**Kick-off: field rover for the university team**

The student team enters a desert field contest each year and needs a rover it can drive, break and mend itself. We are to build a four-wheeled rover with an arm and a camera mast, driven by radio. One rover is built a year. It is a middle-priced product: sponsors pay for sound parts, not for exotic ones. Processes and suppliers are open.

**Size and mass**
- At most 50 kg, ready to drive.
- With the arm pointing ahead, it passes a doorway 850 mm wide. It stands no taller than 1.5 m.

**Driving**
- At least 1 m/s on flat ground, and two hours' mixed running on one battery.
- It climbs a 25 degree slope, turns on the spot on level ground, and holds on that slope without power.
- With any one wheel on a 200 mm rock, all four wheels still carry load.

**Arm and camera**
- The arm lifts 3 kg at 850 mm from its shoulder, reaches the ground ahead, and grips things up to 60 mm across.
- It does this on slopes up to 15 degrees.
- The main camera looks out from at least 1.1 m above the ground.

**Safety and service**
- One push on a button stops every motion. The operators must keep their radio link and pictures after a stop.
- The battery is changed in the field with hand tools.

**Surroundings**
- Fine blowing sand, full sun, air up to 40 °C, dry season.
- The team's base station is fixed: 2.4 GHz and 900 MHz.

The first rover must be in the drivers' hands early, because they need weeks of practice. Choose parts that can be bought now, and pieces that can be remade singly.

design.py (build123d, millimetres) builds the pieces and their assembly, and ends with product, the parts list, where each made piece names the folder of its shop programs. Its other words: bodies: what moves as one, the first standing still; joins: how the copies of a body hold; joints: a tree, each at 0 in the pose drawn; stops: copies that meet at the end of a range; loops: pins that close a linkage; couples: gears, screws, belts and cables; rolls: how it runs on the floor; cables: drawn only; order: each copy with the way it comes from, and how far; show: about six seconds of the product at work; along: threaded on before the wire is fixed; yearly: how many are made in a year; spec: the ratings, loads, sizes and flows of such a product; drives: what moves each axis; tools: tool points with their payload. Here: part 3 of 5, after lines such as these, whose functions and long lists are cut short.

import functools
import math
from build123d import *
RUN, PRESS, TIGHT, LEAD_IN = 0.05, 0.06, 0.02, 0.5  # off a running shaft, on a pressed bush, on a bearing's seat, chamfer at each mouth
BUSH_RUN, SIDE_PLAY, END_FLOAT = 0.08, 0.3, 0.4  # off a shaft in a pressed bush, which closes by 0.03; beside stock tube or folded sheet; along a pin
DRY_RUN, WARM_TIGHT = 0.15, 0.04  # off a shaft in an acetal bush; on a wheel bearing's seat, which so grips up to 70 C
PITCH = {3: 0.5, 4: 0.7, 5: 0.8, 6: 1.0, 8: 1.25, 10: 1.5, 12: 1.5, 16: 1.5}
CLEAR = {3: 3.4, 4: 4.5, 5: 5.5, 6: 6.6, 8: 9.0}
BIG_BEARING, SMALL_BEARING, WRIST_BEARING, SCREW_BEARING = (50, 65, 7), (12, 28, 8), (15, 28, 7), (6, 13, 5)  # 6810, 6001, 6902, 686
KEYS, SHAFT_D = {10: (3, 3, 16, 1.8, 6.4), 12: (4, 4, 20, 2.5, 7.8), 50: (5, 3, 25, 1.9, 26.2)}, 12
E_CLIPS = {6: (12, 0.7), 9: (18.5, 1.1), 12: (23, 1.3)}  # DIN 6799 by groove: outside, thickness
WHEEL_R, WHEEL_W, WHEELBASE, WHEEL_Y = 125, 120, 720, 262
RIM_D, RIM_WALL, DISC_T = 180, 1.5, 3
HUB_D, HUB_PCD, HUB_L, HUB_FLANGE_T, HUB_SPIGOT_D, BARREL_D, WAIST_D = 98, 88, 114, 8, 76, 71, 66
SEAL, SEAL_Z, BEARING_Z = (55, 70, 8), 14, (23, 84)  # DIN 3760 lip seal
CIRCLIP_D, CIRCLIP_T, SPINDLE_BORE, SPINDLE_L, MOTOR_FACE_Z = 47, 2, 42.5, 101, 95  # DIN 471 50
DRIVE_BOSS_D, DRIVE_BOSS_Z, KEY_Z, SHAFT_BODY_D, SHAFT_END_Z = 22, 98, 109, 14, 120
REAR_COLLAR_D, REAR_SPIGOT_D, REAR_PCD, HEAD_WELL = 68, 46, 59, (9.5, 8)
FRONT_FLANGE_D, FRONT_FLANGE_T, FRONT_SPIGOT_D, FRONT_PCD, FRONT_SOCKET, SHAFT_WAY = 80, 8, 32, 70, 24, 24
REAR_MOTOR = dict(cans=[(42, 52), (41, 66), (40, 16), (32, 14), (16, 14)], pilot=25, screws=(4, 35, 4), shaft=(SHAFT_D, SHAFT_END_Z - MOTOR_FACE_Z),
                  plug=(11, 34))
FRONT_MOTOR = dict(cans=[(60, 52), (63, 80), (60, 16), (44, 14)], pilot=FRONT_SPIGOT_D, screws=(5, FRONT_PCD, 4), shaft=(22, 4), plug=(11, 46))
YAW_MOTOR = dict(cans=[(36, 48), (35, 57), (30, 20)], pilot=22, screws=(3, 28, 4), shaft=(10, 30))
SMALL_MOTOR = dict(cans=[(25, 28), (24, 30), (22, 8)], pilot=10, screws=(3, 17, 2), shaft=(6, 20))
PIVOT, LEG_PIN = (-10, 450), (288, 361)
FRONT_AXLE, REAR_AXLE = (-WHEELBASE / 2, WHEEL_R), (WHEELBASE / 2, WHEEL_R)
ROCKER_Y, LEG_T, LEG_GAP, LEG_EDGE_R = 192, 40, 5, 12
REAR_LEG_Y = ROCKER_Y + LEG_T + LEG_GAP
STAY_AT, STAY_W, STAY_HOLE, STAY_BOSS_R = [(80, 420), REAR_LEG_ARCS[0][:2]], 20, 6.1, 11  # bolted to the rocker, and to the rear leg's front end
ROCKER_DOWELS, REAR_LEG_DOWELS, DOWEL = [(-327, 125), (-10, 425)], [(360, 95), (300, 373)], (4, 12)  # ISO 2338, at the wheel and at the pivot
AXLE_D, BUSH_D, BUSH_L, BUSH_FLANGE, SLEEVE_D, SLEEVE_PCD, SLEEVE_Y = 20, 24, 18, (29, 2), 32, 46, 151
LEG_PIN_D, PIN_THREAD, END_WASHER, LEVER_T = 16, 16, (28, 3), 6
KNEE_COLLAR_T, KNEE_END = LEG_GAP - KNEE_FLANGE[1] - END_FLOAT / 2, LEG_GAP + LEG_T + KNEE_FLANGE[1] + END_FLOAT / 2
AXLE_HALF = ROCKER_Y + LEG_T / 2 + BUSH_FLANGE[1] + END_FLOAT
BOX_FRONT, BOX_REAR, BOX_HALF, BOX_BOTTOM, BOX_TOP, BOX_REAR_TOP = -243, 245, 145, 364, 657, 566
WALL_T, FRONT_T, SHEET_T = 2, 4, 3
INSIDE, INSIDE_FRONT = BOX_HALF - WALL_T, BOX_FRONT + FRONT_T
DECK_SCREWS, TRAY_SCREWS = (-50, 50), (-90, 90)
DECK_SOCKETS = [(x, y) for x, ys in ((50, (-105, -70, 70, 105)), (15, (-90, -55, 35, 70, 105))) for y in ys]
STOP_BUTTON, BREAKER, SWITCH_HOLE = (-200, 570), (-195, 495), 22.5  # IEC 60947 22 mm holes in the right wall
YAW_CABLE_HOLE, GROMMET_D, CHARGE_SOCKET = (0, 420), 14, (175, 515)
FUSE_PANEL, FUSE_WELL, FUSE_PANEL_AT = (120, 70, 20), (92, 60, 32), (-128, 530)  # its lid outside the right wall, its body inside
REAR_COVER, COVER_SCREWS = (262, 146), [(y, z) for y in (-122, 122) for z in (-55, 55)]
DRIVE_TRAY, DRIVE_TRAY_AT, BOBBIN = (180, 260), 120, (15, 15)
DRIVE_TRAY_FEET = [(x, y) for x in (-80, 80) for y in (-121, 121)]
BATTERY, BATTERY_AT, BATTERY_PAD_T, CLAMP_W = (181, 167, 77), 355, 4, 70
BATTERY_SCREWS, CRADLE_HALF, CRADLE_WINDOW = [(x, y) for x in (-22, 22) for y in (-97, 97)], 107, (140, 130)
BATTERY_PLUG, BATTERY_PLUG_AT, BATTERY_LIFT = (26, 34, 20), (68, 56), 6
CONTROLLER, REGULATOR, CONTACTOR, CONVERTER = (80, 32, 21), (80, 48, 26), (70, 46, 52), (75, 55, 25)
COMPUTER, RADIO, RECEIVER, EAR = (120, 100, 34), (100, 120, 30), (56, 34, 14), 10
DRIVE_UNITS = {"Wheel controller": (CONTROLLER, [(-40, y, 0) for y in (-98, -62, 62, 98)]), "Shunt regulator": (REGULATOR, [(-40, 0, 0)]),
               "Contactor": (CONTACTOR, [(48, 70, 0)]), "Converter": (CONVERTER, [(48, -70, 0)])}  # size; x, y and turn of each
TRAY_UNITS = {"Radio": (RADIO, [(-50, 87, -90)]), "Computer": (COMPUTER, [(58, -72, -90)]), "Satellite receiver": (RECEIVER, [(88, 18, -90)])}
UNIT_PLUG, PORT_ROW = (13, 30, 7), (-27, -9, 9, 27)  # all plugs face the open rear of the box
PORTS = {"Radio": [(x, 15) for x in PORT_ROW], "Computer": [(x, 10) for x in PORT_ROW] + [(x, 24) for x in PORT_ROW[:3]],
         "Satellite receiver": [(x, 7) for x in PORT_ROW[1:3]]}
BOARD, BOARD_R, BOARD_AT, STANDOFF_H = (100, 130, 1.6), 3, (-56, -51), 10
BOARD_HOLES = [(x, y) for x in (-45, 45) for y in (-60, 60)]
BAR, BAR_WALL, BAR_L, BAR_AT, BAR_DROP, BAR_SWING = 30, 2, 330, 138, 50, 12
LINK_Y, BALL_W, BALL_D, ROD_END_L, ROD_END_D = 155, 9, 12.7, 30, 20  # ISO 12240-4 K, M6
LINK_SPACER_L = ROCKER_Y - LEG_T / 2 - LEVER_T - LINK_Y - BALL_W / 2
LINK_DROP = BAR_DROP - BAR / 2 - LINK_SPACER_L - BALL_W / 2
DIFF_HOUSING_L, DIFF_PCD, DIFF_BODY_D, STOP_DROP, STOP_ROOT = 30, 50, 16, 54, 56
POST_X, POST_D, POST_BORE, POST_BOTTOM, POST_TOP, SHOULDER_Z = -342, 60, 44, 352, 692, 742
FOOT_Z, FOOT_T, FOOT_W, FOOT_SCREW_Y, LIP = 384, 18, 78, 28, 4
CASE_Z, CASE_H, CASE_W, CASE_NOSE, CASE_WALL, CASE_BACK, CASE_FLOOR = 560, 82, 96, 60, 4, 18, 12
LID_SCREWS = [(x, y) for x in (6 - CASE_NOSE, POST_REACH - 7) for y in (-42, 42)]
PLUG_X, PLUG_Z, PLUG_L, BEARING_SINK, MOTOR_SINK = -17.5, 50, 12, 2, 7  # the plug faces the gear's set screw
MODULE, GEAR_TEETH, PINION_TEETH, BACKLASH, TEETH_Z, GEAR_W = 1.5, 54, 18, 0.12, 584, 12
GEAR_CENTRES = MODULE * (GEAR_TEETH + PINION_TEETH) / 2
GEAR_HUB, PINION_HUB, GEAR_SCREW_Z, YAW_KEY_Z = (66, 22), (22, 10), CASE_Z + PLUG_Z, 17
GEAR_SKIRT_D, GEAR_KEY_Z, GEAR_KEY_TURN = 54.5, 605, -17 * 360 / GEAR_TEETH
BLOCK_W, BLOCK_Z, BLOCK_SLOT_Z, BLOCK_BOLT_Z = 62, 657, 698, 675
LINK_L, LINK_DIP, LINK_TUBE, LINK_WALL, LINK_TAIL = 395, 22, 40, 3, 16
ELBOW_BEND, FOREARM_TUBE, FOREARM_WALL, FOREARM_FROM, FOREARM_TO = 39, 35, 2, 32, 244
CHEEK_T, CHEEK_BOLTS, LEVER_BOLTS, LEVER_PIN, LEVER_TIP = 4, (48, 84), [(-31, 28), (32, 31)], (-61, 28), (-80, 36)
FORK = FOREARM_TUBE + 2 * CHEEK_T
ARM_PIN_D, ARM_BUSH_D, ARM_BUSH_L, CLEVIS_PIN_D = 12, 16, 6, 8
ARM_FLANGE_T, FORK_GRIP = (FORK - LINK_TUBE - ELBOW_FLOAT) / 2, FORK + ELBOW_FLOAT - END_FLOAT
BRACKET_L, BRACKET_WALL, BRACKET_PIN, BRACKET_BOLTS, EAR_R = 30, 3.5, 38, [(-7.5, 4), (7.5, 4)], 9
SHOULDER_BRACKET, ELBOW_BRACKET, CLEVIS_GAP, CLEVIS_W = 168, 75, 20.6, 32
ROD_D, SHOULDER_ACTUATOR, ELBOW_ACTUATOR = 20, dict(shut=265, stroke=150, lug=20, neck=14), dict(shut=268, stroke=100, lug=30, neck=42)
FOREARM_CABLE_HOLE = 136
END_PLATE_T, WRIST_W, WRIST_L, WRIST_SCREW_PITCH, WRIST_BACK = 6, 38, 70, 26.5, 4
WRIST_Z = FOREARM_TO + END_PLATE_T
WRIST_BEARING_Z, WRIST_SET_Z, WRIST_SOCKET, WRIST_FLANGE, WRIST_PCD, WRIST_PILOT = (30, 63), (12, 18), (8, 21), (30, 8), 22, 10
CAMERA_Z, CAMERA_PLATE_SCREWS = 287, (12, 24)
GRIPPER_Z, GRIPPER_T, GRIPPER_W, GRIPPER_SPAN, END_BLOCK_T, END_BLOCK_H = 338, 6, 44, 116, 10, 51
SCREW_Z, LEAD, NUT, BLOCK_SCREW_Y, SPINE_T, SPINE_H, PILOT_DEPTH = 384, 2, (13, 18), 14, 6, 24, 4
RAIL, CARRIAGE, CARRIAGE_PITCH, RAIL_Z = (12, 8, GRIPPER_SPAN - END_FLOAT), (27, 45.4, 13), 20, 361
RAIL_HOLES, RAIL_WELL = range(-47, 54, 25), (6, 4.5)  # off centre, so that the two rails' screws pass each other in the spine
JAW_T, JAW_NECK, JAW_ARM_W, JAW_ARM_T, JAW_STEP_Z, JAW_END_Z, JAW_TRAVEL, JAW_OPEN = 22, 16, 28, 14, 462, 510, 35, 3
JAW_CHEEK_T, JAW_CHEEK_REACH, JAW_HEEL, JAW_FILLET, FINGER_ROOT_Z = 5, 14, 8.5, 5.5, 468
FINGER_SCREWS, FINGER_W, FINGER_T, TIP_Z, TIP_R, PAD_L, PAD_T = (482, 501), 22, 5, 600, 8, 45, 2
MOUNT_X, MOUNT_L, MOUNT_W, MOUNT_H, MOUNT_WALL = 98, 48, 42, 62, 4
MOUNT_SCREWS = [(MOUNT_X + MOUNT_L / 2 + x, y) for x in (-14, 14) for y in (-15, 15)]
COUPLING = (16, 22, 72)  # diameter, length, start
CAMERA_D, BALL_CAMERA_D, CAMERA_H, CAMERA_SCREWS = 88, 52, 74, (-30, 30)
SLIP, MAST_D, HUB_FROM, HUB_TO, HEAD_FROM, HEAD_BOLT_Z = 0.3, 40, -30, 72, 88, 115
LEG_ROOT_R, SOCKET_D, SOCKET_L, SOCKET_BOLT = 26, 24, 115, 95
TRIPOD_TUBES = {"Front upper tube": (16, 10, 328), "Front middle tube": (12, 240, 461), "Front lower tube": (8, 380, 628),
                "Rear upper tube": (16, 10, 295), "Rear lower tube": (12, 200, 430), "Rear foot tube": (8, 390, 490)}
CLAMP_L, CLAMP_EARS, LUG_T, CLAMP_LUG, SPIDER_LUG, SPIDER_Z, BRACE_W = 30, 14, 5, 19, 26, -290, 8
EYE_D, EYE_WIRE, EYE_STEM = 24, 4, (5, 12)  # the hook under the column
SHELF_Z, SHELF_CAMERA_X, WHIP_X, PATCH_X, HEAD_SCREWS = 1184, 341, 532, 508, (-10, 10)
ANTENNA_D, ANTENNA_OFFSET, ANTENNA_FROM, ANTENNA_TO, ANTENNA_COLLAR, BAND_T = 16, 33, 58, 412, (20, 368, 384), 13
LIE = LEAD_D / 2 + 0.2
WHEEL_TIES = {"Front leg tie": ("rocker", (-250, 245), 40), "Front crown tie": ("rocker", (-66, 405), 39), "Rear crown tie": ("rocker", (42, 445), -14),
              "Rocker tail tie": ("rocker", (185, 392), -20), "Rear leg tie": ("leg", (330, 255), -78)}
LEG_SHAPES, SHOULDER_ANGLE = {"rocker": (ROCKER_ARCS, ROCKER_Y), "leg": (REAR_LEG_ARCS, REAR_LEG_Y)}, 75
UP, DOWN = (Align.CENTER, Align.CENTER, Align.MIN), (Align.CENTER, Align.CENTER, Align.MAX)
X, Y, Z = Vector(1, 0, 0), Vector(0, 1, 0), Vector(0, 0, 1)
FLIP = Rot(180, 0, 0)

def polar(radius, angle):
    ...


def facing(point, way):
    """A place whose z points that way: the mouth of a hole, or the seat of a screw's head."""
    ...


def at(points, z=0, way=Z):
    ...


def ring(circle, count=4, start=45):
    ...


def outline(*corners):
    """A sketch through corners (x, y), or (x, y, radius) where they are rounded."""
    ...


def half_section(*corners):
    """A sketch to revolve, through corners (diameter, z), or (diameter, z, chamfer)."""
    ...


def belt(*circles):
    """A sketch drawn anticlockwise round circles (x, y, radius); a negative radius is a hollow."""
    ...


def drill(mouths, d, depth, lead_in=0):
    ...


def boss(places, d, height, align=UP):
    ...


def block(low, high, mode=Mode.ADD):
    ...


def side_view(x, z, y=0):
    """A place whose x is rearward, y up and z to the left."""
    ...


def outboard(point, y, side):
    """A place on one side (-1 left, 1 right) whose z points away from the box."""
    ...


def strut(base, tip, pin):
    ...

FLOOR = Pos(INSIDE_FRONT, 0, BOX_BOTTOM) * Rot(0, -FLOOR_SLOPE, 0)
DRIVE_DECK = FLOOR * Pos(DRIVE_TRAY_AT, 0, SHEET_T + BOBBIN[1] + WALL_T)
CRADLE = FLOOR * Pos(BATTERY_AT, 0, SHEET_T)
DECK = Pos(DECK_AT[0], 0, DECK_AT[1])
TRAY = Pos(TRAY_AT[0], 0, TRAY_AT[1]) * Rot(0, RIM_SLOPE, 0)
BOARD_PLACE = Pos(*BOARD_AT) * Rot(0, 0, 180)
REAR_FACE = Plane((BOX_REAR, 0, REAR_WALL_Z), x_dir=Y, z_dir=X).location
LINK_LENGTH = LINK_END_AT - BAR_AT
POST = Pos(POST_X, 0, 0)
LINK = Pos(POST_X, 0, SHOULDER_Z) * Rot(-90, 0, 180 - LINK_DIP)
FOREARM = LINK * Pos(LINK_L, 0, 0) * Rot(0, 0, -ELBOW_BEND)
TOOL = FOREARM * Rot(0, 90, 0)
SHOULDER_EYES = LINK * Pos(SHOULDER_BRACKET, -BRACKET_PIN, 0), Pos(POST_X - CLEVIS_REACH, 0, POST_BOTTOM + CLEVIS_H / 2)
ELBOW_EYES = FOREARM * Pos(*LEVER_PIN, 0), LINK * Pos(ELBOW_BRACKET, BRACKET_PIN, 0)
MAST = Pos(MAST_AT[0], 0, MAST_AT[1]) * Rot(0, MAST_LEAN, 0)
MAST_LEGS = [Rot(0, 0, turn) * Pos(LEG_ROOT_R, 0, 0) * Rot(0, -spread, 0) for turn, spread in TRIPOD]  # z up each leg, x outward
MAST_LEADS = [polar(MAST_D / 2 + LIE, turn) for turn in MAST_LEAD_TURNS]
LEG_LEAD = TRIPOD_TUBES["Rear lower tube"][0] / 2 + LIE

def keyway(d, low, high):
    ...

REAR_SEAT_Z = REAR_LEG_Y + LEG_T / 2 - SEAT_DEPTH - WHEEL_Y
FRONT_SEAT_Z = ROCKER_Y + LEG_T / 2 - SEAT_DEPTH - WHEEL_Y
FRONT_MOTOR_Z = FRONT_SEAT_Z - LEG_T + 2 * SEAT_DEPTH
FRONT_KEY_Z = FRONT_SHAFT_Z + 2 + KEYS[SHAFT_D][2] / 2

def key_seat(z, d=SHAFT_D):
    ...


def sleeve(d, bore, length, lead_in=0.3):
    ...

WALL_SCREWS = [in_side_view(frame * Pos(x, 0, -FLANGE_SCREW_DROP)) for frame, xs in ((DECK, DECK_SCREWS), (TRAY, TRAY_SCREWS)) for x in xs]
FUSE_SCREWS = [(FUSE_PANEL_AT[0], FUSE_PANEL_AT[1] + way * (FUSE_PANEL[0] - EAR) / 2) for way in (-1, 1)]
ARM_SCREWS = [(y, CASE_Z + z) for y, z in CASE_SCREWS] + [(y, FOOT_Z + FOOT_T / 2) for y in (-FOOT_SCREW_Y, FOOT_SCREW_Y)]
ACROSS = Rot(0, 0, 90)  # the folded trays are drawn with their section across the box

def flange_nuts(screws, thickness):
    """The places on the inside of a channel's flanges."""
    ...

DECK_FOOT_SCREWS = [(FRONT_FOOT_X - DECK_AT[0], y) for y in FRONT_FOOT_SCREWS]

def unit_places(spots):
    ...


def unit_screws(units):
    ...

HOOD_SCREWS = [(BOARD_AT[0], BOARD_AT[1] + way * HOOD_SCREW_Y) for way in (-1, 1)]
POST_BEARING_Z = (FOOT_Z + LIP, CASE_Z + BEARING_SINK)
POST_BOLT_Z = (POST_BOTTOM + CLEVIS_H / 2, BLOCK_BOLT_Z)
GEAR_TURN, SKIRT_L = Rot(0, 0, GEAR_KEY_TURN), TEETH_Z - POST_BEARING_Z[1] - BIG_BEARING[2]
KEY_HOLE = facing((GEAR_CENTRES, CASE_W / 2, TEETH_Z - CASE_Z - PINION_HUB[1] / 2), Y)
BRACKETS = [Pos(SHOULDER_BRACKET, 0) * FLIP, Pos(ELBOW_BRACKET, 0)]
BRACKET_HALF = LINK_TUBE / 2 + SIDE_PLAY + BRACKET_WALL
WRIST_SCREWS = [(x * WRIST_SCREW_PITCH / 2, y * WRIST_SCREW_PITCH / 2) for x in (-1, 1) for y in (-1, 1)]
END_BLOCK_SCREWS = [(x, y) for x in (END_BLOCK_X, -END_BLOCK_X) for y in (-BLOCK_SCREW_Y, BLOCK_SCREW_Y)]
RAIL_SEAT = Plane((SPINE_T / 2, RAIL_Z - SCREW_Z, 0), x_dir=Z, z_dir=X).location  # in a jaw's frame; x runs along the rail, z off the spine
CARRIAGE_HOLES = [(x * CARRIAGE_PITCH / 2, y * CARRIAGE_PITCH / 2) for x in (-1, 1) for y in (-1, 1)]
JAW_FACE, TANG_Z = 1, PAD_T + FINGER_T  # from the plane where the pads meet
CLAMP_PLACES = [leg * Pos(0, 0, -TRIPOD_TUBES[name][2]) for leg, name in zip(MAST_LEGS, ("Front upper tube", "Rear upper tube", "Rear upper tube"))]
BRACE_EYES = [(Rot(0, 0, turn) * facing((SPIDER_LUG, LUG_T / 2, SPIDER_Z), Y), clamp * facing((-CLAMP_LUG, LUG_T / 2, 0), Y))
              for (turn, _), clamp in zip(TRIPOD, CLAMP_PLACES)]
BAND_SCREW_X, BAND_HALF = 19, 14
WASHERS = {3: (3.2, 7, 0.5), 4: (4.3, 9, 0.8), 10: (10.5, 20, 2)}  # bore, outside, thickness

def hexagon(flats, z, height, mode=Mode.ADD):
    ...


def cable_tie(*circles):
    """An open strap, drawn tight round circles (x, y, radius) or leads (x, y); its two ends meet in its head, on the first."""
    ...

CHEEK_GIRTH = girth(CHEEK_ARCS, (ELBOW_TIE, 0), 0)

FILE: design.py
ELBOW_LEAD = (CHEEK_GIRTH[0] - LIE, -FORK / 2)


def make_elbow_tie():
    (low, high), half = CHEEK_GIRTH, FORK / 2 + CHEEK_T
    return cable_tie(ELBOW_LEAD, *[(x, y, 0.1) for x, y in ((low, -half), (high, -half), (high, half), (low, half))])


def make_mast_tie():
    mast = (0, 0, MAST_D / 2)
    return cable_tie(MAST_LEADS[0], mast, *MAST_LEADS[1:], mast)


def make_leg_tie():
    return cable_tie((0, -LEG_LEAD), (0, 0, LEG_LEAD - LIE))


# ---------------------------------------------------------------- bought units
def female(mouths, d, depth, pitch=None):
    return [{"male": False, "d": d, "pitch": pitch or PITCH[d], "from": list(m.position), "to": list((m * Pos(0, 0, -depth)).position)} for m in mouths]


def male(d, start, end, pitch=None):
    return [{"male": True, "d": d, "pitch": pitch or PITCH[d], "from": [0, 0, start], "to": [0, 0, end]}]


def motor_holes(motor):
    size, circle, count = motor["screws"]
    return at(ring(circle, count, 45 if count == 4 else 0)), size, 2.4 * size


def motor_end(motor):
    """Where its lead joins it: the plug's tail, or the middle of the encoder's back."""
    back = -sum(length for _, length in motor["cans"])
    return facing((motor["plug"][1], 0, back + motor["cans"][-1][1] / 2), X) if "plug" in motor else facing((0, 0, back), -Z)


def gearmotor(motor):
    """Gearbox, motor, brake and encoder, behind the mounting face at z = 0."""
    z, bore = 0, motor["shaft"][0] + 0.1
    with BuildPart() as case:
        revolve(half_section((0, 0), (motor["pilot"] - RUN, 0), (motor["pilot"] - RUN, 2, LEAD_IN), (0, 2)), Axis.Z)
        for d, length in motor["cans"]:
            revolve(half_section((0, z), (d, z, LEAD_IN), (d, z - length, 1), (0, z - length)), Axis.Z)
            z -= length
        if "plug" in motor:
            boss([motor_end(motor)], *motor["plug"], DOWN)
        if motor["screws"][1] > motor["cans"][0][0]:
            with BuildSketch():
                Rectangle(motor["cans"][0][0] + 2, motor["cans"][0][0] + 2)
                Circle(FRONT_FLANGE_D / 2, mode=Mode.INTERSECT)
            extrude(amount=-motor_holes(motor)[2])
        drill([Pos(0, 0, 2)], bore, 24)
        drill([Pos(0, 0, -17.9)], bore + 6, 4.1)
        drill(*motor_holes(motor))
    return case.part


def motor_shaft(motor):
    """The output: with a key seat, a keyed socket, or a flat toward +x."""
    d, length = motor["shaft"]
    with BuildPart() as shaft:
        revolve(half_section((0, -21.95), (d + 6, -21.95), (d + 6, -17.95), (d, -17.95), (d, length, LEAD_IN), (0, length)), Axis.Z)
        if motor is REAR_MOTOR:
            key_seat(KEY_Z - MOTOR_FACE_Z)
        elif motor is FRONT_MOTOR:
            drill([Pos(0, 0, length)], SHAFT_D, FRONT_SOCKET, LEAD_IN)
            keyway(SHAFT_D, length - FRONT_SOCKET, length)
        elif motor is YAW_MOTOR:
            key_seat(YAW_KEY_Z, d)
        else:
            block((d / 2 - 0.5, -d, 6), (d, d, length), Mode.SUBTRACT)
    return shaft.part


ACTUATOR_TUBE, ACTUATOR_GEARS, ACTUATOR_MOTOR, MOTOR_OFFSET, ROD_SHOWS, ROD_GUIDED = 28, 24, (29, 72), 31, 18, 45
FLUTES, FLUTE_D = [(y, way * ACTUATOR_TUBE / 2) for y in (-3.5, 3.5) for way in (-1, 1)], 3


def actuator_case(actuator):
    """Drawn about its eye: x toward the rod, y toward the motor."""
    neck, end, half = actuator["neck"], actuator["shut"] - ROD_SHOWS, ACTUATOR_TUBE / 2 + 1
    with BuildPart() as case:
        extrude(outline((-EAR_R, -EAR_R, EAR_R - 1), (neck, -EAR_R), (neck, EAR_R), (-EAR_R, EAR_R, EAR_R - 1)), actuator["lug"] / 2, both=True)
        extrude(Plane.YZ.offset(neck) * belt((0, 0, half), (MOTOR_OFFSET, 0, half)), ACTUATOR_GEARS)
        with BuildSketch(Plane.YZ.offset(neck)):
            RectangleRounded(ACTUATOR_TUBE, ACTUATOR_TUBE, 8)
        extrude(amount=end - neck)
        boss([facing((neck + ACTUATOR_GEARS, MOTOR_OFFSET, 0), X)], *ACTUATOR_MOTOR)
        drill([facing((end, 0, 0), X)], ROD_D + 0.1, actuator["stroke"] + ROD_GUIDED)
        drill([facing((end - 6, y, z), X) for y, z in FLUTES], FLUTE_D, end - neck - ACTUATOR_GEARS - 8)
        drill([Pos(0, 0, half)], CLEVIS_PIN_D, 2 * half)
    return case.part


def actuator_rod(actuator):
    """Drawn about its eye; shut, it stands on the bottom of the case's bore."""
    with BuildPart() as rod:
        boss([facing((EAR_R, 0, 0), -X)], ROD_D, EAR_R + ROD_SHOWS + actuator["stroke"] + ROD_GUIDED)
        drill([Pos(0, 0, ROD_D)], CLEVIS_PIN_D, 2 * ROD_D)
    return rod.part


ROD_END_THREAD = ([facing((ROD_END_L, 0, 0), X)], 6, 14)


def make_rod_end():
    with BuildPart() as end:
        Cylinder(ROD_END_D / 2, 6.75)
        with Locations(facing((ROD_END_D / 2 - 1.5, 0, 0), X)):
            Cone(3.3, 5, 4, align=UP)
        boss([facing((ROD_END_D / 2 + 2.5, 0, 0), X)], 10, ROD_END_L - ROD_END_D / 2 - 2.5)
        boss([facing((ROD_END_L, 0, 0), -X)], 13, 5)
        Sphere(BALL_D / 2 + 0.03, mode=Mode.SUBTRACT)
        drill(*ROD_END_THREAD)
    return end.part


def make_rod_end_ball():
    with BuildPart() as ball:
        Sphere(BALL_D / 2)
        Box(BALL_D, BALL_D, BALL_W, mode=Mode.INTERSECT)
        Cylinder(3.02, BALL_W, mode=Mode.SUBTRACT)
    return ball.part


def rail_section(play=0):
    """With a race along each flank."""
    half, top = RAIL[0] / 2 + play, RAIL[1] + play
    side = [(half, 0), (half, 4.5 + play), (half - 1, 4.5 + play), (half - 1, 6.5 - play), (half, 6.5 - play), (half, top)]
    return Plane.YZ * outline(*side, *[(-y, z) for y, z in side[::-1]])


def make_guide_rail():
    with BuildPart() as rail:
        extrude(rail_section(), RAIL[2] / 2, both=True)
        for d, depth in (RAIL_WELL, (3.5, RAIL[1])):
            drill(at([(x, 0) for x in RAIL_HOLES], RAIL[1]), d, depth)
    return rail.part


CARRIAGE_THREADS = (at(CARRIAGE_HOLES, CARRIAGE[2]), 3, 3.5)


def make_carriage():
    """A steel block between two end caps with their wipers."""
    width, length, height = CARRIAGE
    with BuildPart() as carriage:
        block((6.5 - length / 2, -width / 2, 3), (length / 2 - 6.5, width / 2, height))
        block((-length / 2, 0.5 - width / 2, 3), (length / 2, width / 2 - 0.5, height - 0.5))
        extrude(rail_section(RUN), length, both=True, mode=Mode.SUBTRACT)
        drill(*CARRIAGE_THREADS)
    return carriage.part


def make_lead_screw():
    """Tr8 x 2, right-handed on one half and left-handed on the other"""
    half, d, end = GRIPPER_SPAN / 2, SCREW_BEARING[0], COUPLING[2] + COUPLING[1] / 2 - 2
    with BuildPart() as spindle:
        revolve(half_section((0, -half - 7), (d, -half - 7, LEAD_IN), (d, -half), (8, -half), (8, half), (d, half), (d, end, LEAD_IN), (0, end)), Axis.Z)
        block((-d, d / 2 - 0.5, COUPLING[2]), (d, d, end), Mode.SUBTRACT)
    return spindle.part


def make_lead_nut():
    return sleeve(NUT[0] - RUN, 8.06, NUT[1])


CAMERA_NECK_Z = CAMERA_H - BALL_CAMERA_D / 2 - 6
CAMERA_THREADS = (at([(0, y) for y in CAMERA_SCREWS], 0, -Z), 4, 7)


def make_camera_base():
    with BuildPart() as base:
        revolve(half_section((0, 0), (CAMERA_D, 0, 1), (CAMERA_D, 8), (CAMERA_D - 10, 17), (CAMERA_D - 34, 31), (30, CAMERA_NECK_Z), (0, CAMERA_NECK_Z)),
                Axis.Z)
        drill([Pos(0, 0, CAMERA_NECK_Z)], 14.1, 16)
        drill(*CAMERA_THREADS)
    return base.part


def make_camera_head():
    with BuildPart() as head:
        boss([Pos(0, 0, CAMERA_NECK_Z - 15.9)], 14, 30)
        boss([Pos(0, 0, CAMERA_NECK_Z)], 26, 14)
        with Locations((0, 0, CAMERA_H)):
            Sphere(BALL_CAMERA_D / 2)
        boss([facing((0, 0, CAMERA_H), X)], 22, BALL_CAMERA_D / 2 + 1)
        drill([facing((BALL_CAMERA_D / 2 + 1, 0, CAMERA_H), X)], 15, 3, 1)
    return head.part


def make_antenna():
    length, (collar, *ends) = ANTENNA_TO - ANTENNA_FROM, ANTENNA_COLLAR
    low, high = (z - ANTENNA_FROM for z in ends)
    with BuildPart() as antenna:
        revolve(half_section((0, 0), (ANTENNA_D, 0, 1), (ANTENNA_D, low), (collar, low, 1), (collar, high, 1), (ANTENNA_D, high), (ANTENNA_D, length - 18),
                             (10, length - 16), (10, length, 2), (0, length)), Axis.Z)
    return antenna.part


def make_eye_bolt():
    (size, length), collar = EYE_STEM, 9
    with BuildPart() as eye:
        revolve(half_section((0, -length), (size, -length, LEAD_IN), (size, 0), (12, 0), (12, 2), (7, 4), (EYE_WIRE + 1, collar + 2), (0, collar + 2)), Axis.Z)
        with Locations(facing((0, 0, collar + EYE_D / 2), Y)):
            Torus((EYE_D - EYE_WIRE) / 2, EYE_WIRE / 2)
    return eye.part


def make_whip():
    with BuildPart() as whip:
        revolve(half_section((0, -9), (6, -9), (6, 0), (10, 0), (10, 8), (7, 12), (6, 66, 1.5), (0, 66)), Axis.Z)
    return whip.part


def cased(length, width, height, radius=4):
    with BuildPart() as case:
        with BuildSketch():
            RectangleRounded(length, width, radius)
        extrude(amount=height)
        fillet(case.edges().group_by(Axis.Z)[-1], radius / 2)
    return case.part


def make_patch_antenna():
    return cased(24, 20, 8)


def flanged_unit(size, height=None):
    """A case between two mounting ears."""
    length, width, top = size[0], size[1], height or size[2]
    with BuildPart() as unit:
        add(cased(length, width, SHEET_T, 2))
        add(cased(length - 2 * EAR, width - 4, top))
        drill(at([(way * (length - EAR) / 2, 0) for way in (-1, 1)], SHEET_T), CLEAR[4], SHEET_T)
    return unit.part


TERMINAL_X, CONTACTOR_STUDS = 22, [(0, -12), (0, 12)]


def make_wheel_controller():
    """Fins between two shrouded terminal blocks: the supply's in front, the wheel's and the bus's behind."""
    length, width, height = CONTROLLER
    with BuildPart() as controller:
        add(flanged_unit(CONTROLLER, 9))
        with Locations((0, 0, 9)), GridLocations(0, 5, 1, 5):
            Box(2 * TERMINAL_X - 16, 2, height - 9, align=UP)
        with Locations((0, 0, 9)), GridLocations(2 * TERMINAL_X, 0, 2, 1):
            Box(11, width - 9, height - 9, align=UP)
    return controller.part


def make_fuse_block():
    """Its lid and the fuses under it lie outside the wall, above z = 0, and its shrouded terminals inside."""
    with BuildPart() as fuses:
        add(flanged_unit(FUSE_PANEL))
        with BuildSketch():
            RectangleRounded(*FUSE_WELL[:2], 3)
        extrude(amount=-FUSE_WELL[2])
    return fuses.part


def make_contactor():
    with BuildPart() as contactor:
        add(flanged_unit(CONTACTOR, 10))
        boss([Pos()], CONTACTOR[1] - 9, CONTACTOR[2] - 10)
        boss(at(CONTACTOR_STUDS), 12, CONTACTOR[2])  # the studs, in their boots
    return contactor.part


def finned_unit(size):
    with BuildPart() as unit:
        add(flanged_unit(size, size[2] - 6))
        with Locations((0, 0, size[2] - 6)), GridLocations(6, 0, 8, 1):
            Box(2, size[1] - 8, 6, align=UP)
    return unit.part


def ported_unit(name):
    """A flanged case with its keyed plugs, which all stand out of one side."""
    size = TRAY_UNITS[name][0]
    with BuildPart() as unit:
        add(flanged_unit(size))
        with Locations(*[(x, size[1] / 2 - 2, z) for x, z in PORTS[name]]):
            Box(*UNIT_PLUG, align=(Align.CENTER, Align.MIN, Align.CENTER))
    return unit.part


def make_battery():
    length, width, height = BATTERY
    with BuildPart() as battery:
        add(cased(length, width, height, 6))
        with Locations((*BATTERY_PLUG_AT, height)):
            Box(*BATTERY_PLUG, align=UP)  # its keyed plug, which a hand reaches through the hatch
    return battery.part


def make_bobbin():
    with BuildPart() as bobbin:
        boss([Pos()], *BOBBIN)
        boss([FLIP], 4, 6)
        drill([Pos(0, 0, BOBBIN[1])], 4, 7)
    return bobbin.part


CONNECTOR_H = 28


def make_deck_connector():
    with BuildPart() as connector:
        revolve(half_section((0, -14), (12, -14, 1), (12, 0), (17, 0), (17, 3), (13, 3), (13, 6), (16, 6), (16, 16), (12, 18), (9, CONNECTOR_H),
                             (0, CONNECTOR_H)), Axis.Z)
    return connector.part


def grommet(wall):
    d, lip = GROMMET_D, GROMMET_D + 1.5
    with BuildPart() as part:
        revolve(half_section((d - 5, 2, 1), (d + 4, 2, 1), (d + 4, 0), (d, 0), (d, -wall), (lip, -wall), (d - 2, -wall - 2), (d - 5, -wall - 2, 1)), Axis.Z)
    return part.part


def make_stop_button():
    with BuildPart() as button:
        revolve(half_section((0, -14), (22, -14, 1), (22, 0), (30, 0), (30, 8), (20, 8), (20, 14), (40, 14), (40, 24, 4), (0, 24)), Axis.Z)
    return button.part


def make_stop_contact():
    with BuildPart() as contact:
        block((-15, -19, -42), (15, 19, 0))
        drill([Pos()], 22, 14)
    return contact.part


def make_breaker():
    with BuildPart() as breaker:
        block((-18, -26, -44), (18, 26, 0))
        boss([Pos()], 22, 12)
        block((-3, -9, 12), (3, 9, 26))
    return breaker.part


def make_bearing_cap():
    """A rubber bung, 3 % over its hole in the floor, above the differential's upper bearing"""
    d = SMALL_BEARING[1] - 3 + 0.8
    with BuildPart() as cap:
        revolve(half_section((d - 5, -2.5), (d, -2.5, LEAD_IN), (d, 0), (d + 4, 0), (d + 4, 3.5, 1.5), (0, 3.5), (0, 2), (d - 5, 2)), Axis.Z)
    return cap.part


def make_plug():
    with BuildPart() as plug:
        revolve(half_section((0, -PLUG_L), (16, -PLUG_L, 1), (16, 0), (21, 0), (21, 3, 0.5), (0, 3)), Axis.Z)
        hexagon(8, 3, -6, Mode.SUBTRACT)
    return plug.part


# ---------------------------------------------------------------- where each copy sits, and on which body
def on(frames, *spots):
    """Each spot in each of the frames (body, place)."""
    return [(body, frame * spot) for body, frame in frames for spot in spots or [Pos()]]


def box(*spots):
    return [("box", spot) for spot in spots]


def up(z):
    return Pos(0, 0, z)


def under(z):
    return Pos(0, 0, z) * FLIP


def nuts(screws, grip):
    return on(screws, under(-grip))


def washers(bolts, grip):
    """Under the head and under the nut."""
    return on(bolts, up(-M3_WASHER), up(-grip - 2 * M3_WASHER))


def clips(pins, grip, groove):
    return on(pins, up(-grip - END_FLOAT - E_CLIPS[groove][1]))


M3_WASHER = WASHERS[3][2]
SIDES = {"left": -1, "right": 1}
AXLES = {"front": FRONT_AXLE, "rear": REAR_AXLE}
WHEEL_TURNS = {"left front": 0, "left rear": 0, "right front": 30, "right rear": 30}
SPINDLES = [(f"{side} rocker", outboard(axle, WHEEL_Y, way)) for side, way in SIDES.items() for axle in AXLES.values()]
WHEELS = [(f"{name} wheel", place * Rot(0, 0, turn)) for (name, turn), (_, place) in zip(WHEEL_TURNS.items(), SPINDLES)]
FRONT, REAR = slice(0, None, 2), slice(1, None, 2)


def rockers(point, y):
    return [(f"{side} rocker", outboard(point, y, way)) for side, way in SIDES.items()]


def shells(point, y):
    return [(f"{side} rocker", side_view(*point, way * y)) for side, way in SIDES.items()]


def key_at(z, d=SHAFT_D):
    return Pos(d / 2 - KEYS[d][3], 0, z) * Rot(0, 90, 0)


def wheel_ties(tie):
    """x is inboard and y off the leg's back; z runs along the leg, on the left toward the rear wheel."""
    leg, (x, z), slope = WHEEL_TIES[tie]
    along = Plane.XZ.from_local_coords(polar(1, slope))
    return [(f"{side} rocker", Plane((x, way * LEG_SHAPES[leg][1], z), x_dir=-way * Y, z_dir=-way * along).location) for side, way in SIDES.items()]


ROCKER_IN, ROCKER_OUT, LEG_OUT = ROCKER_Y - LEG_T / 2, ROCKER_Y + LEG_T / 2, REAR_LEG_Y + LEG_T / 2
STAY_BOLTS = rockers(STAY_AT[0], ROCKER_OUT + LEG_GAP) + rockers(STAY_AT[1], LEG_OUT)
END_WASHERS = rockers(PIVOT, AXLE_HALF), rockers(LEG_PIN, ROCKER_OUT + KNEE_END) + on(rockers(LEG_PIN, ROCKER_IN), FLIP)
FRONT_MOTORS = on(SPINDLES[FRONT], up(FRONT_MOTOR_Z))
REAR_MOTORS = [(body, place * up(MOTOR_FACE_Z) * Rot(0, 0, -90 * way)) for (body, place), way in zip(SPINDLES[REAR], SIDES.values())]
AXLE_FLANGES = box(outboard(PIVOT, INSIDE, -1), outboard(PIVOT, INSIDE, 1) * Rot(0, 0, 180))
BAR_PLACE = [("bar", FLOOR * Pos(BAR_AT, 0, 0))]
LINKS = [(f"{side} link", FLOOR * Pos(BAR_AT, way * LINK_Y, -LINK_DROP)) for side, way in SIDES.items()]
BAR_BALLS = [("bar", place) for _, place in LINKS]
LEVER_BALLS = [(f"{side} rocker", place * Pos(LINK_LENGTH, 0, 0) * Rot(0, 0, 180) * Rot(-90 * way, 0, 0))
               for (side, way), (_, place) in zip(SIDES.items(), LINKS)]
ROD_ENDS = LINKS + [(link, place) for (link, _), (_, place) in zip(LINKS, LEVER_BALLS)]
DIFF_BEARINGS = up(-SMALL_BEARING[2]), up(-DIFF_HOUSING_L)
SWITCHES = [outboard(point, INSIDE, 1) for point in (STOP_BUTTON, BREAKER)]

YAW, CASE, YAW_DRIVE = [("post", POST)], box(POST * up(CASE_Z)), POST * Pos(GEAR_CENTRES, 0, 0)
PINION, YAW_SHAFT_D = [("yaw pinion", YAW_DRIVE * ACROSS)], YAW_MOTOR["shaft"][0]

UPPER, FORE, WRIST, HAND = [("upper arm", LINK)], [("forearm", FOREARM)], [("forearm", TOOL * up(WRIST_Z))], [("gripper", TOOL)]
ROLL = [("gripper", TOOL * up(WRIST_Z))]
POST_BOLTS = on(YAW, *[facing((0, -BLOCK_W / 2, z), -Y) for z in POST_BOLT_Z])
BRACKET_SCREWS = on(UPPER, *[Pos((place * Pos(*p)).position) * under(-BRACKET_HALF) for place in BRACKETS for p in BRACKET_BOLTS])
CHEEK_SCREWS = on(FORE, *at([(x, 0) for x in CHEEK_BOLTS], -FORK / 2 - CHEEK_T, -Z))
SHOULDER_PIN, ELBOW_PIN = [("post", LINK * under(-BLOCK_W / 2))], on(FORE, under(-FORK / 2 - CHEEK_T))
CLEVIS_PINS = on([("upper arm", SHOULDER_EYES[0]), ("upper arm", ELBOW_EYES[1]), ("post", SHOULDER_EYES[1] * Rot(-90, 0, 0))], under(-CLEVIS_W / 2))
LEVER_PINS = [("forearm", ELBOW_EYES[0] * under(-FORK / 2))]
SHOULDER_STRUT, ELBOW_STRUT = strut(*SHOULDER_EYES, Y), strut(*ELBOW_EYES, -Y)
SHOULDER_SPAN, ELBOW_SPAN = ((base.position - tip.position).length for base, tip in (SHOULDER_EYES, ELBOW_EYES))
ALONG_SCREW = [TOOL * Plane((0, 0, SCREW_Z), x_dir=way * Y, z_dir=way * X).location for way in (1, -1)]  # z to the left, z to the right
JAWS = [(f"{side} jaw", place * up(JAW_OPEN)) for side, place in zip(SIDES, ALONG_SCREW)]
END_BLOCKS = [("gripper", place * up(-GRIPPER_SPAN / 2)) for place in ALONG_SCREW[::-1]]
GRIP_DRIVE, LEAD_SCREW = [("gripper", ALONG_SCREW[0])], [("lead screw", ALONG_SCREW[0])]
RAILS, CARRIAGES = on([("gripper", place) for place in ALONG_SCREW], RAIL_SEAT), on(JAWS, RAIL_SEAT)
CAMERA_PLATE = on(FORE, Pos(CAMERA_Z, WRIST_W / 2, 0) * Rot(-90, 0, 0))
CAMERAS = box(Pos(SHELF_CAMERA_X, 0, SHELF_Z + SHEET_T) * Rot(0, 0, 180)) + on(CAMERA_PLATE, up(SHEET_T))

COLUMN, LEGS = box(MAST), box(*[MAST * leg for leg in MAST_LEGS])
LEG_CLAMPS = on(COLUMN, *CLAMP_PLACES)
SMALL_CLAMPS = on(LEGS[:1], up(-TRIPOD_TUBES["Front middle tube"][2])) + on(LEGS[1:], up(-TRIPOD_TUBES["Rear lower tube"][2]))
HUB_BOLTS = on(LEGS, facing((0, SOCKET_D / 2 - 1, -SOCKET_BOLT), Y))
CLAMP_BOLTS = on(LEG_CLAMPS, facing((16, CLAMP_EARS / 2 + M3_WASHER, 0), Y)) + on(SMALL_CLAMPS, facing((14, CLAMP_EARS / 2 + M3_WASHER, 0), Y))
BRACE_BOLTS = on(COLUMN, *[eye * up(WALL_T) for eyes in BRACE_EYES for eye in eyes])
BRACES = on(COLUMN, *[strut(*eyes, eyes[0].z_axis.direction) for eyes in BRACE_EYES])
HEAD_BOLT = on(COLUMN, facing((0, MAST_D / 2 - 1, HEAD_BOLT_Z), Y))
BAND = on(COLUMN, up(HUB_TO + 1.5))
BAND_BOLT = on(BAND, facing((BAND_SCREW_X, BAND_HALF + M3_WASHER, BAND_T / 2), Y))
BOARD_SEAT = TRAY * BOARD_PLACE * up(STANDOFF_H - WALL_T)

PLACES = {
    "Left wall": box(side_view(0, 0, -INSIDE)),
    "Right wall": box(side_view(0, 0, BOX_HALF)),
    "Rear wall": box(REAR_FACE),
    "Cover nut": on(box(REAR_FACE), *at(COVER_SCREWS, -WALL_T, -Z)),
    "Rear cover": box(REAR_FACE),
    "Cover screw": on(box(REAR_FACE), *at(COVER_SCREWS, WALL_T)),
    "Front wall": box(Plane((BOX_FRONT, 0, 0), x_dir=Y, z_dir=X).location),
    "Wall grommet": box(facing((BOX_FRONT, *YAW_CABLE_HOLE), -X)),
    "Floor": box(FLOOR),
    "Bobbin nut": on(box(FLOOR * Pos(DRIVE_TRAY_AT, 0)), *at(DRIVE_TRAY_FEET, 0, -Z)),
    "Axle flange": AXLE_FLANGES,
    "Axle flange screw": on(AXLE_FLANGES, *at(ring(SLEEVE_PCD), WALL_T)),
    "Axle set screw": on(AXLE_FLANGES, facing((0, (AXLE_D - DRY_RUN) / 2 + 6, -15), Y)),
    "Rocker axle": box(side_view(*PIVOT)),
    "Axle washer": box(*[place for _, place in END_WASHERS[0]]),
    "Axle screw": box(*[place * up(END_WASHER[1]) for _, place in END_WASHERS[0]]),

    "Left rocker outer": shells(PIVOT, ROCKER_Y)[:1],
    "Left rocker inner": shells(PIVOT, ROCKER_Y)[:1],
    "Right rocker outer": shells(PIVOT, ROCKER_Y)[1:],
    "Right rocker inner": shells(PIVOT, ROCKER_Y)[1:],
    "Left leg outer": shells(LEG_PIN, REAR_LEG_Y)[:1],
    "Left leg inner": shells(LEG_PIN, REAR_LEG_Y)[:1],
    "Right leg outer": shells(LEG_PIN, REAR_LEG_Y)[1:],
    "Right leg inner": shells(LEG_PIN, REAR_LEG_Y)[1:],
    "Rocker dowel": [copy for point in ROCKER_DOWELS for copy in rockers(point, ROCKER_Y - DOWEL[1] / 2)],
    "Leg dowel": [copy for point in REAR_LEG_DOWELS for copy in rockers(point, REAR_LEG_Y - DOWEL[1] / 2)],
    "Rocker lever": shells(PIVOT, ROCKER_IN - LEVER_T / 2),
    "Rocker sleeve": rockers(PIVOT, ROCKER_IN),
    "Pivot bush": rockers(PIVOT, ROCKER_OUT) + on(rockers(PIVOT, SLEEVE_Y), FLIP),
    "Sleeve screw": on(rockers(PIVOT, ROCKER_IN), *at(ring(SLEEVE_PCD), -2 * LEVER_T, -Z)),
    "Leg pin": rockers(LEG_PIN, ROCKER_OUT),
    "Leg bush": rockers(LEG_PIN, LEG_OUT) + on(rockers(LEG_PIN, LEG_OUT - LEG_T), FLIP),
    "Leg stay": shells(STAY_AT[0], ROCKER_OUT + LEG_GAP / 2),
    "Leg stay bolt": STAY_BOLTS,
    "Leg stay nut": nuts(STAY_BOLTS, LEG_T + LEG_GAP),
    "Leg washer": END_WASHERS[1],
    "Leg pin screw": on(END_WASHERS[1], up(END_WASHER[1])),

    "Front spindle": SPINDLES[FRONT],
    "Front gearmotor": FRONT_MOTORS,
    "Front gearmotor output": on(WHEELS[FRONT], up(FRONT_MOTOR_Z)),
    "Front spindle screw": on(SPINDLES[FRONT], *at(ring(FRONT_PCD), FRONT_SEAT_Z + FRONT_FLANGE_T)),
    "Drive shaft": WHEELS[FRONT],
    "Socket key": on(WHEELS[FRONT], key_at(FRONT_KEY_Z)),
    "Rear spindle": SPINDLES[REAR],
    "Rear gearmotor": REAR_MOTORS,
    "Gap pad": on(SPINDLES[REAR], up(REAR_SEAT_Z)),
    "Rear gearmotor output": on(WHEELS[REAR], up(MOTOR_FACE_Z)),
    "Rear gearmotor screw": on(SPINDLES[REAR], *at(ring(*REAR_MOTOR["screws"][1:]), SPINDLE_L)),
    "Rear spindle screw": on(SPINDLES[REAR], *at(ring(REAR_PCD), REAR_LEG_Y - LEG_T / 2 + HEAD_WELL[1] - WHEEL_Y, -Z)),
    "Wheel key": on(WHEELS, key_at(KEY_Z)),
    "Wheel hub": WHEELS,
    "Wheel bearing inner": on(SPINDLES, *[up(z) for z in BEARING_Z]),
    "Wheel bearing outer": on(WHEELS, *[up(z) for z in BEARING_Z]),
    "Lip seal": on(WHEELS, up(SEAL_Z)),
    "Circlip": on(SPINDLES, up(BEARING_Z[1] + BIG_BEARING[2])),
    "Inner disc": WHEELS,
    "Inner disc screw": on(WHEELS, *at(ring(HUB_PCD), 0, -Z)),
    "Drive flange": WHEELS,
    "Outer disc": on(WHEELS, up(WHEEL_W - DISC_T)),
    "Rim": WHEELS,
    "Tyre": WHEELS,
    "Wheel screw": on(WHEELS, *at(ring(HUB_PCD), WHEEL_W)),

    "Differential housing": box(BAR_PLACE[0][1]),
    "Differential screw": on(box(BAR_PLACE[0][1]), *at(ring(DIFF_PCD), SHEET_T)),
    "Bearing cap": box(BAR_PLACE[0][1] * up(SHEET_T)),
    "Differential bearing outer": on(box(BAR_PLACE[0][1]), *DIFF_BEARINGS),
    "Differential bearing inner": on(BAR_PLACE, *DIFF_BEARINGS),
    "Differential shaft": BAR_PLACE,
    "Differential clip": BAR_PLACE,
    "Differential bar": on(BAR_PLACE, up(-BAR_DROP) * ACROSS),
    "Differential washer": on(BAR_PLACE, under(-BAR_DROP - BAR / 2)),
    "Differential nut": on(BAR_PLACE, under(-BAR_DROP - BAR / 2 - WASHERS[10][2])),
    "Rod end": ROD_ENDS,
    "Rod end ball": BAR_BALLS + LEVER_BALLS,
    "Link stud": on(LINKS, facing((LINK_LENGTH / 2 + 30, 0, 0), X)),
    "Link lock nut": on(ROD_ENDS, facing((ROD_END_L, 0, 0), X)),
    "Bar spacer": on(BAR_BALLS, up(BAR_WALL - BAR - BALL_W / 2 - LINK_SPACER_L)),
    "Lever spacer": on(LEVER_BALLS, up(-BALL_W / 2 - LINK_SPACER_L)),
    "Bar bolt": on(BAR_BALLS, up(BALL_W / 2)),
    "Bar nut": nuts(BAR_BALLS, BALL_W / 2 + LINK_SPACER_L + BAR),
    "Lever bolt": on(LEVER_BALLS, up(BALL_W / 2)),
    "Lever nut": nuts(LEVER_BALLS, BALL_W / 2 + LINK_SPACER_L + LEVER_T),

    "Bobbin": on(box(DRIVE_DECK), *at(DRIVE_TRAY_FEET, -WALL_T - BOBBIN[1])),
    "Drive tray": box(DRIVE_DECK),
    "Drive tray nut": on(box(DRIVE_DECK), *at(unit_screws(DRIVE_UNITS), -WALL_T, -Z)),
    "Drive tray screw": on(box(DRIVE_DECK), *at(DRIVE_TRAY_FEET)),
    **{name: on(box(frame), *unit_places(spots)) for frame, units in ((DRIVE_DECK, DRIVE_UNITS), (TRAY, TRAY_UNITS))
       for name, (_, spots) in units.items()},
    "Power unit screw": on(box(DRIVE_DECK), *at(unit_screws(DRIVE_UNITS), SHEET_T)),
    "Tray unit screw": on(box(TRAY), *at(unit_screws(TRAY_UNITS), SHEET_T)),
    "Battery cradle": box(CRADLE),
    "Battery": box(CRADLE * up(WALL_T)),
    "Battery pad": box(CRADLE * up(WALL_T + BATTERY[2])),
    "Battery clamp": box(CRADLE * up(WALL_T) * ACROSS),
    "Battery nut": on(box(CRADLE), *at(BATTERY_SCREWS, 2 * WALL_T)),
    "Battery screw": on(box(CRADLE), *at(BATTERY_SCREWS, -SHEET_T, -Z)),
    "Upper tray": box(TRAY * ACROSS),
    "Upper tray nut": on(box(TRAY), *at(unit_screws(TRAY_UNITS) + HOOD_SCREWS, -WALL_T, -Z), *flange_nuts(TRAY_SCREWS, WALL_T)),
    "Standoff": on(box(BOARD_SEAT), *at(BOARD_HOLES, -STANDOFF_H)),
    "Arm board": box(BOARD_SEAT),
    "Board screw": on(box(BOARD_SEAT), *at(BOARD_HOLES, BOARD[2])),
    "Board cover": box(TRAY * Pos(*BOARD_AT)),
    "Board cover screw": on(box(TRAY), *at(HOOD_SCREWS, SHEET_T)),
    "Deck": box(DECK * ACROSS),
    "Deck nut": on(box(DECK), *at(DECK_FOOT_SCREWS, -SHEET_T, -Z), *flange_nuts(DECK_SCREWS, SHEET_T)),
    "Deck connector": on(box(DECK), *at(DECK_SOCKETS)),
    "Connector nut": on(box(DECK), *at(DECK_SOCKETS, -SHEET_T, -Z)),
    "Wall screw": box(*[outboard(point, BOX_HALF, way) for point in WALL_SCREWS for way in (-1, 1)]),
    "Stop button": box(SWITCHES[0] * up(WALL_T)),
    "Stop contact": box(SWITCHES[0]),
    "Breaker": box(SWITCHES[1]),
    "Breaker nut": box(SWITCHES[1] * up(WALL_T)),
    "Fuse block": box(outboard(FUSE_PANEL_AT, BOX_HALF, 1) * ACROSS),
    "Fuse block nut": box(*[outboard(point, INSIDE, 1) * FLIP for point in FUSE_SCREWS]),
    "Fuse block screw": box(*[outboard(point, BOX_HALF + SHEET_T, 1) for point in FUSE_SCREWS]),
    "Charge socket": box(outboard(CHARGE_SOCKET, BOX_HALF, 1)),
    "Charge socket nut": box(outboard(CHARGE_SOCKET, INSIDE, 1) * FLIP),

    "Post": on(YAW, GEAR_TURN),
    "Post bearing inner": on(YAW, *[up(z) for z in POST_BEARING_Z]),
    "Post bearing outer": on(box(POST), *[up(z) for z in POST_BEARING_Z]),
    "Foot block": box(POST * up(FOOT_Z)),
    "Gear case": CASE,
    "Arm screw": box(*[facing((INSIDE_FRONT, y, z), X) for y, z in ARM_SCREWS]),
    "Yaw gearmotor": box(YAW_DRIVE * up(CASE_Z + MOTOR_SINK)),
    "Yaw gearmotor output": on(PINION, up(CASE_Z + MOTOR_SINK)),
    "Yaw key": on(PINION, key_at(CASE_Z + MOTOR_SINK + YAW_KEY_Z, YAW_SHAFT_D)),
    "Yaw gearmotor screw": on(box(YAW_DRIVE), *at(ring(*YAW_MOTOR["screws"][1:]), CASE_Z + CASE_FLOOR)),
    "Yaw pinion": on(PINION, up(TEETH_Z)),
    "Pinion set screw": on(PINION, key_at(TEETH_Z - PINION_HUB[1] / 2, YAW_SHAFT_D) * up(KEYS[YAW_SHAFT_D][1] + 5)),
    "Yaw gear": on(YAW, up(TEETH_Z) * GEAR_TURN),
    "Gear key": on(YAW, GEAR_TURN * key_at(GEAR_KEY_Z, BIG_BEARING[0])),
    "Gear screw": on(YAW, GEAR_TURN * key_at(GEAR_SCREW_Z, BIG_BEARING[0]) * up(KEYS[BIG_BEARING[0]][1] + 6)),
    "Case plug": on(CASE, facing((PLUG_X, -CASE_W / 2, PLUG_Z), -Y)),
    "Blanking screw": on(CASE, KEY_HOLE),
    "Case lid": on(CASE, up(CASE_H)),
    "V-ring": on(YAW, up(CASE_Z + CASE_H + SHEET_T)),
    "Lid screw": on(CASE, *at(LID_SCREWS, CASE_H + SHEET_T)),
    "Actuator foot": on(YAW, up(POST_BOTTOM)),
    "Shoulder block": [("post", side_view(POST_X, SHOULDER_Z))],
    "Post bolt": POST_BOLTS,
    "Post nut": nuts(POST_BOLTS, BLOCK_W),

    "Upper link": UPPER,
    "Arm bush": on(UPPER, *[Pos(x, 0) * side for x in (0, LINK_L) for side in (up(LINK_TUBE / 2), under(-LINK_TUBE / 2))]),
    "Actuator bracket": on(UPPER, *BRACKETS),
    "Link sleeve": on(BRACKET_SCREWS, under(-BRACKET_WALL)),
    "Bracket bolt": BRACKET_SCREWS,
    "Bracket nut": nuts(BRACKET_SCREWS, 2 * BRACKET_HALF),
    "Shoulder pin": SHOULDER_PIN,
    "Elbow pin": ELBOW_PIN,
    "Arm pin clip": clips(SHOULDER_PIN, BLOCK_W, 9) + clips(ELBOW_PIN, FORK_GRIP + 2 * CHEEK_T, 9),
    "Clevis pin": CLEVIS_PINS,
    "Lever pin": LEVER_PINS,
    "Clevis clip": clips(CLEVIS_PINS, CLEVIS_W, 6) + clips(LEVER_PINS, FORK_GRIP, 6),
    "Shoulder actuator": [("shoulder actuator", SHOULDER_STRUT)],
    "Shoulder actuator rod": [("shoulder rod", SHOULDER_STRUT * Pos(SHOULDER_SPAN, 0, 0))],
    "Elbow actuator": [("elbow actuator", ELBOW_STRUT)],
    "Elbow actuator rod": [("elbow rod", ELBOW_STRUT * Pos(ELBOW_SPAN, 0, 0))],
    "Forearm": FORE,
    "Forearm end": on(WRIST, up(-END_PLATE_T)),
    "Cheek packer": on(FORE, *[up(way * (FORK - CHEEK_T) / 2) for way in (1, -1)]),
    "Elbow cheek": on(FORE, *[up(way * (FORK + CHEEK_T) / 2) for way in (1, -1)]),
    "Elbow lever": on(FORE, *[up(way * (FORK - LEVER_T) / 2) for way in (1, -1)]),
    "Elbow lever screw": on(FORE, *[p for way in (1, -1) for p in at(LEVER_BOLTS, way * (FORK / 2 + CHEEK_T), way * Z)]),
    "Forearm sleeve": on(CHEEK_SCREWS, under(-2 * CHEEK_T)),
    "Forearm grommet": on(FORE, facing((FOREARM_CABLE_HOLE, -FOREARM_TUBE / 2, 0), -Y)),
    "Cheek bolt": CHEEK_SCREWS,
    "Cheek nut": nuts(CHEEK_SCREWS, FORK + 2 * CHEEK_T),

    "Wrist housing": WRIST,
    "Wrist gearmotor": WRIST,
    "Wrist gearmotor output": on(ROLL, Rot(0, 0, -90)),
    "Wrist gearmotor screw": on(WRIST, *at(ring(*SMALL_MOTOR["screws"][1:], 0), WRIST_BACK)),
    "Wrist shaft": ROLL,
    "Wrist bearing inner": on(ROLL, *[up(z) for z in WRIST_BEARING_Z]),
    "Wrist bearing outer": on(WRIST, *[up(z) for z in WRIST_BEARING_Z]),
    "Wrist spacer": on(WRIST, up(WRIST_BEARING_Z[0] + WRIST_BEARING[2])),
    "Wrist clip": on(ROLL, up(WRIST_BEARING_Z[0] - E_CLIPS[12][1])),
    "Wrist set screw": on(ROLL, *[facing((0, 0.5 - SMALL_MOTOR["shaft"][0] / 2 - 5, z), -Y) for z in WRIST_SET_Z]),
    "Bearing retainer": on(WRIST, up(WRIST_L)),
    "Wrist screw": on(WRIST, *at(WRIST_SCREWS, WRIST_L + SHEET_T)),
    "Camera plate": CAMERA_PLATE,
    "Camera plate screw": on(WRIST, *[facing((0, WRIST_W / 2 + SHEET_T, z), Y) for z in CAMERA_PLATE_SCREWS]),
    "Camera": CAMERAS,
    "Camera head": CAMERAS,
    "Camera screw": on(CAMERAS, *at([(0, y) for y in CAMERA_SCREWS], -SHEET_T, -Z)),

    "Gripper base": on(HAND, up(GRIPPER_Z)),
    "Gripper screw": on(HAND, *at(ring(WRIST_PCD), GRIPPER_Z + GRIPPER_T)),
    "End block": END_BLOCKS,
    "Left block screw": on(HAND, *at(END_BLOCK_SCREWS[:2], GRIPPER_Z - SHEET_T, -Z)),
    "Right block screw": on(HAND, *at(END_BLOCK_SCREWS[2:], GRIPPER_Z, -Z)),
    "Screw bearing outer": on(END_BLOCKS, up(-SCREW_BEARING[2])),
    "Screw bearing inner": [("lead screw", place * up(-SCREW_BEARING[2])) for _, place in END_BLOCKS],
    "Guide rail": RAILS,
    "Rail screw": on(RAILS, *at([(x, 0) for x in RAIL_HOLES], RAIL[1] - RAIL_WELL[1])),
    "Carriage": CARRIAGES,
    "Lead screw": LEAD_SCREW,
    "Lead nut": on(JAWS, up(JAW_FACE + JAW_T - NUT[1])),
    "Jaw": JAWS,
    "Jaw screw": on(CARRIAGES, *at(CARRIAGE_HOLES, CARRIAGE[2] + JAW_CHEEK_T)),
    "Finger": on(JAWS, up(PAD_T)),
    "Finger screw": on(JAWS, *at([(0, z - SCREW_Z) for z in FINGER_SCREWS], JAW_FACE + JAW_ARM_T)),
    "Finger pad": on(JAWS, Pos(0, TIP_Z - SCREW_Z - PAD_L / 2 - 0.5, 0)),
    "Motor plate": on(HAND, up(GRIPPER_Z - SHEET_T)),
    "Motor mount": on(GRIP_DRIVE, up(MOUNT_X)),
    "Mount insert": on(HAND, *at(MOUNT_SCREWS, GRIPPER_Z, -Z)),
    "Mount screw": on(HAND, *at(MOUNT_SCREWS, GRIPPER_Z - SHEET_T, -Z)),
    "Gripper gearmotor": on(GRIP_DRIVE, under(MOUNT_X + MOUNT_WALL)),
    "Gripper gearmotor output": on(LEAD_SCREW, under(MOUNT_X + MOUNT_WALL) * Rot(0, 0, -90)),
    "Gripper gearmotor washer": on(GRIP_DRIVE, *at(ring(*SMALL_MOTOR["screws"][1:], 0), MOUNT_X, -Z)),
    "Gripper gearmotor screw": on(GRIP_DRIVE, *at(ring(*SMALL_MOTOR["screws"][1:], 0), MOUNT_X - M3_WASHER, -Z)),
    "Coupling": on(LEAD_SCREW, up(COUPLING[2])),
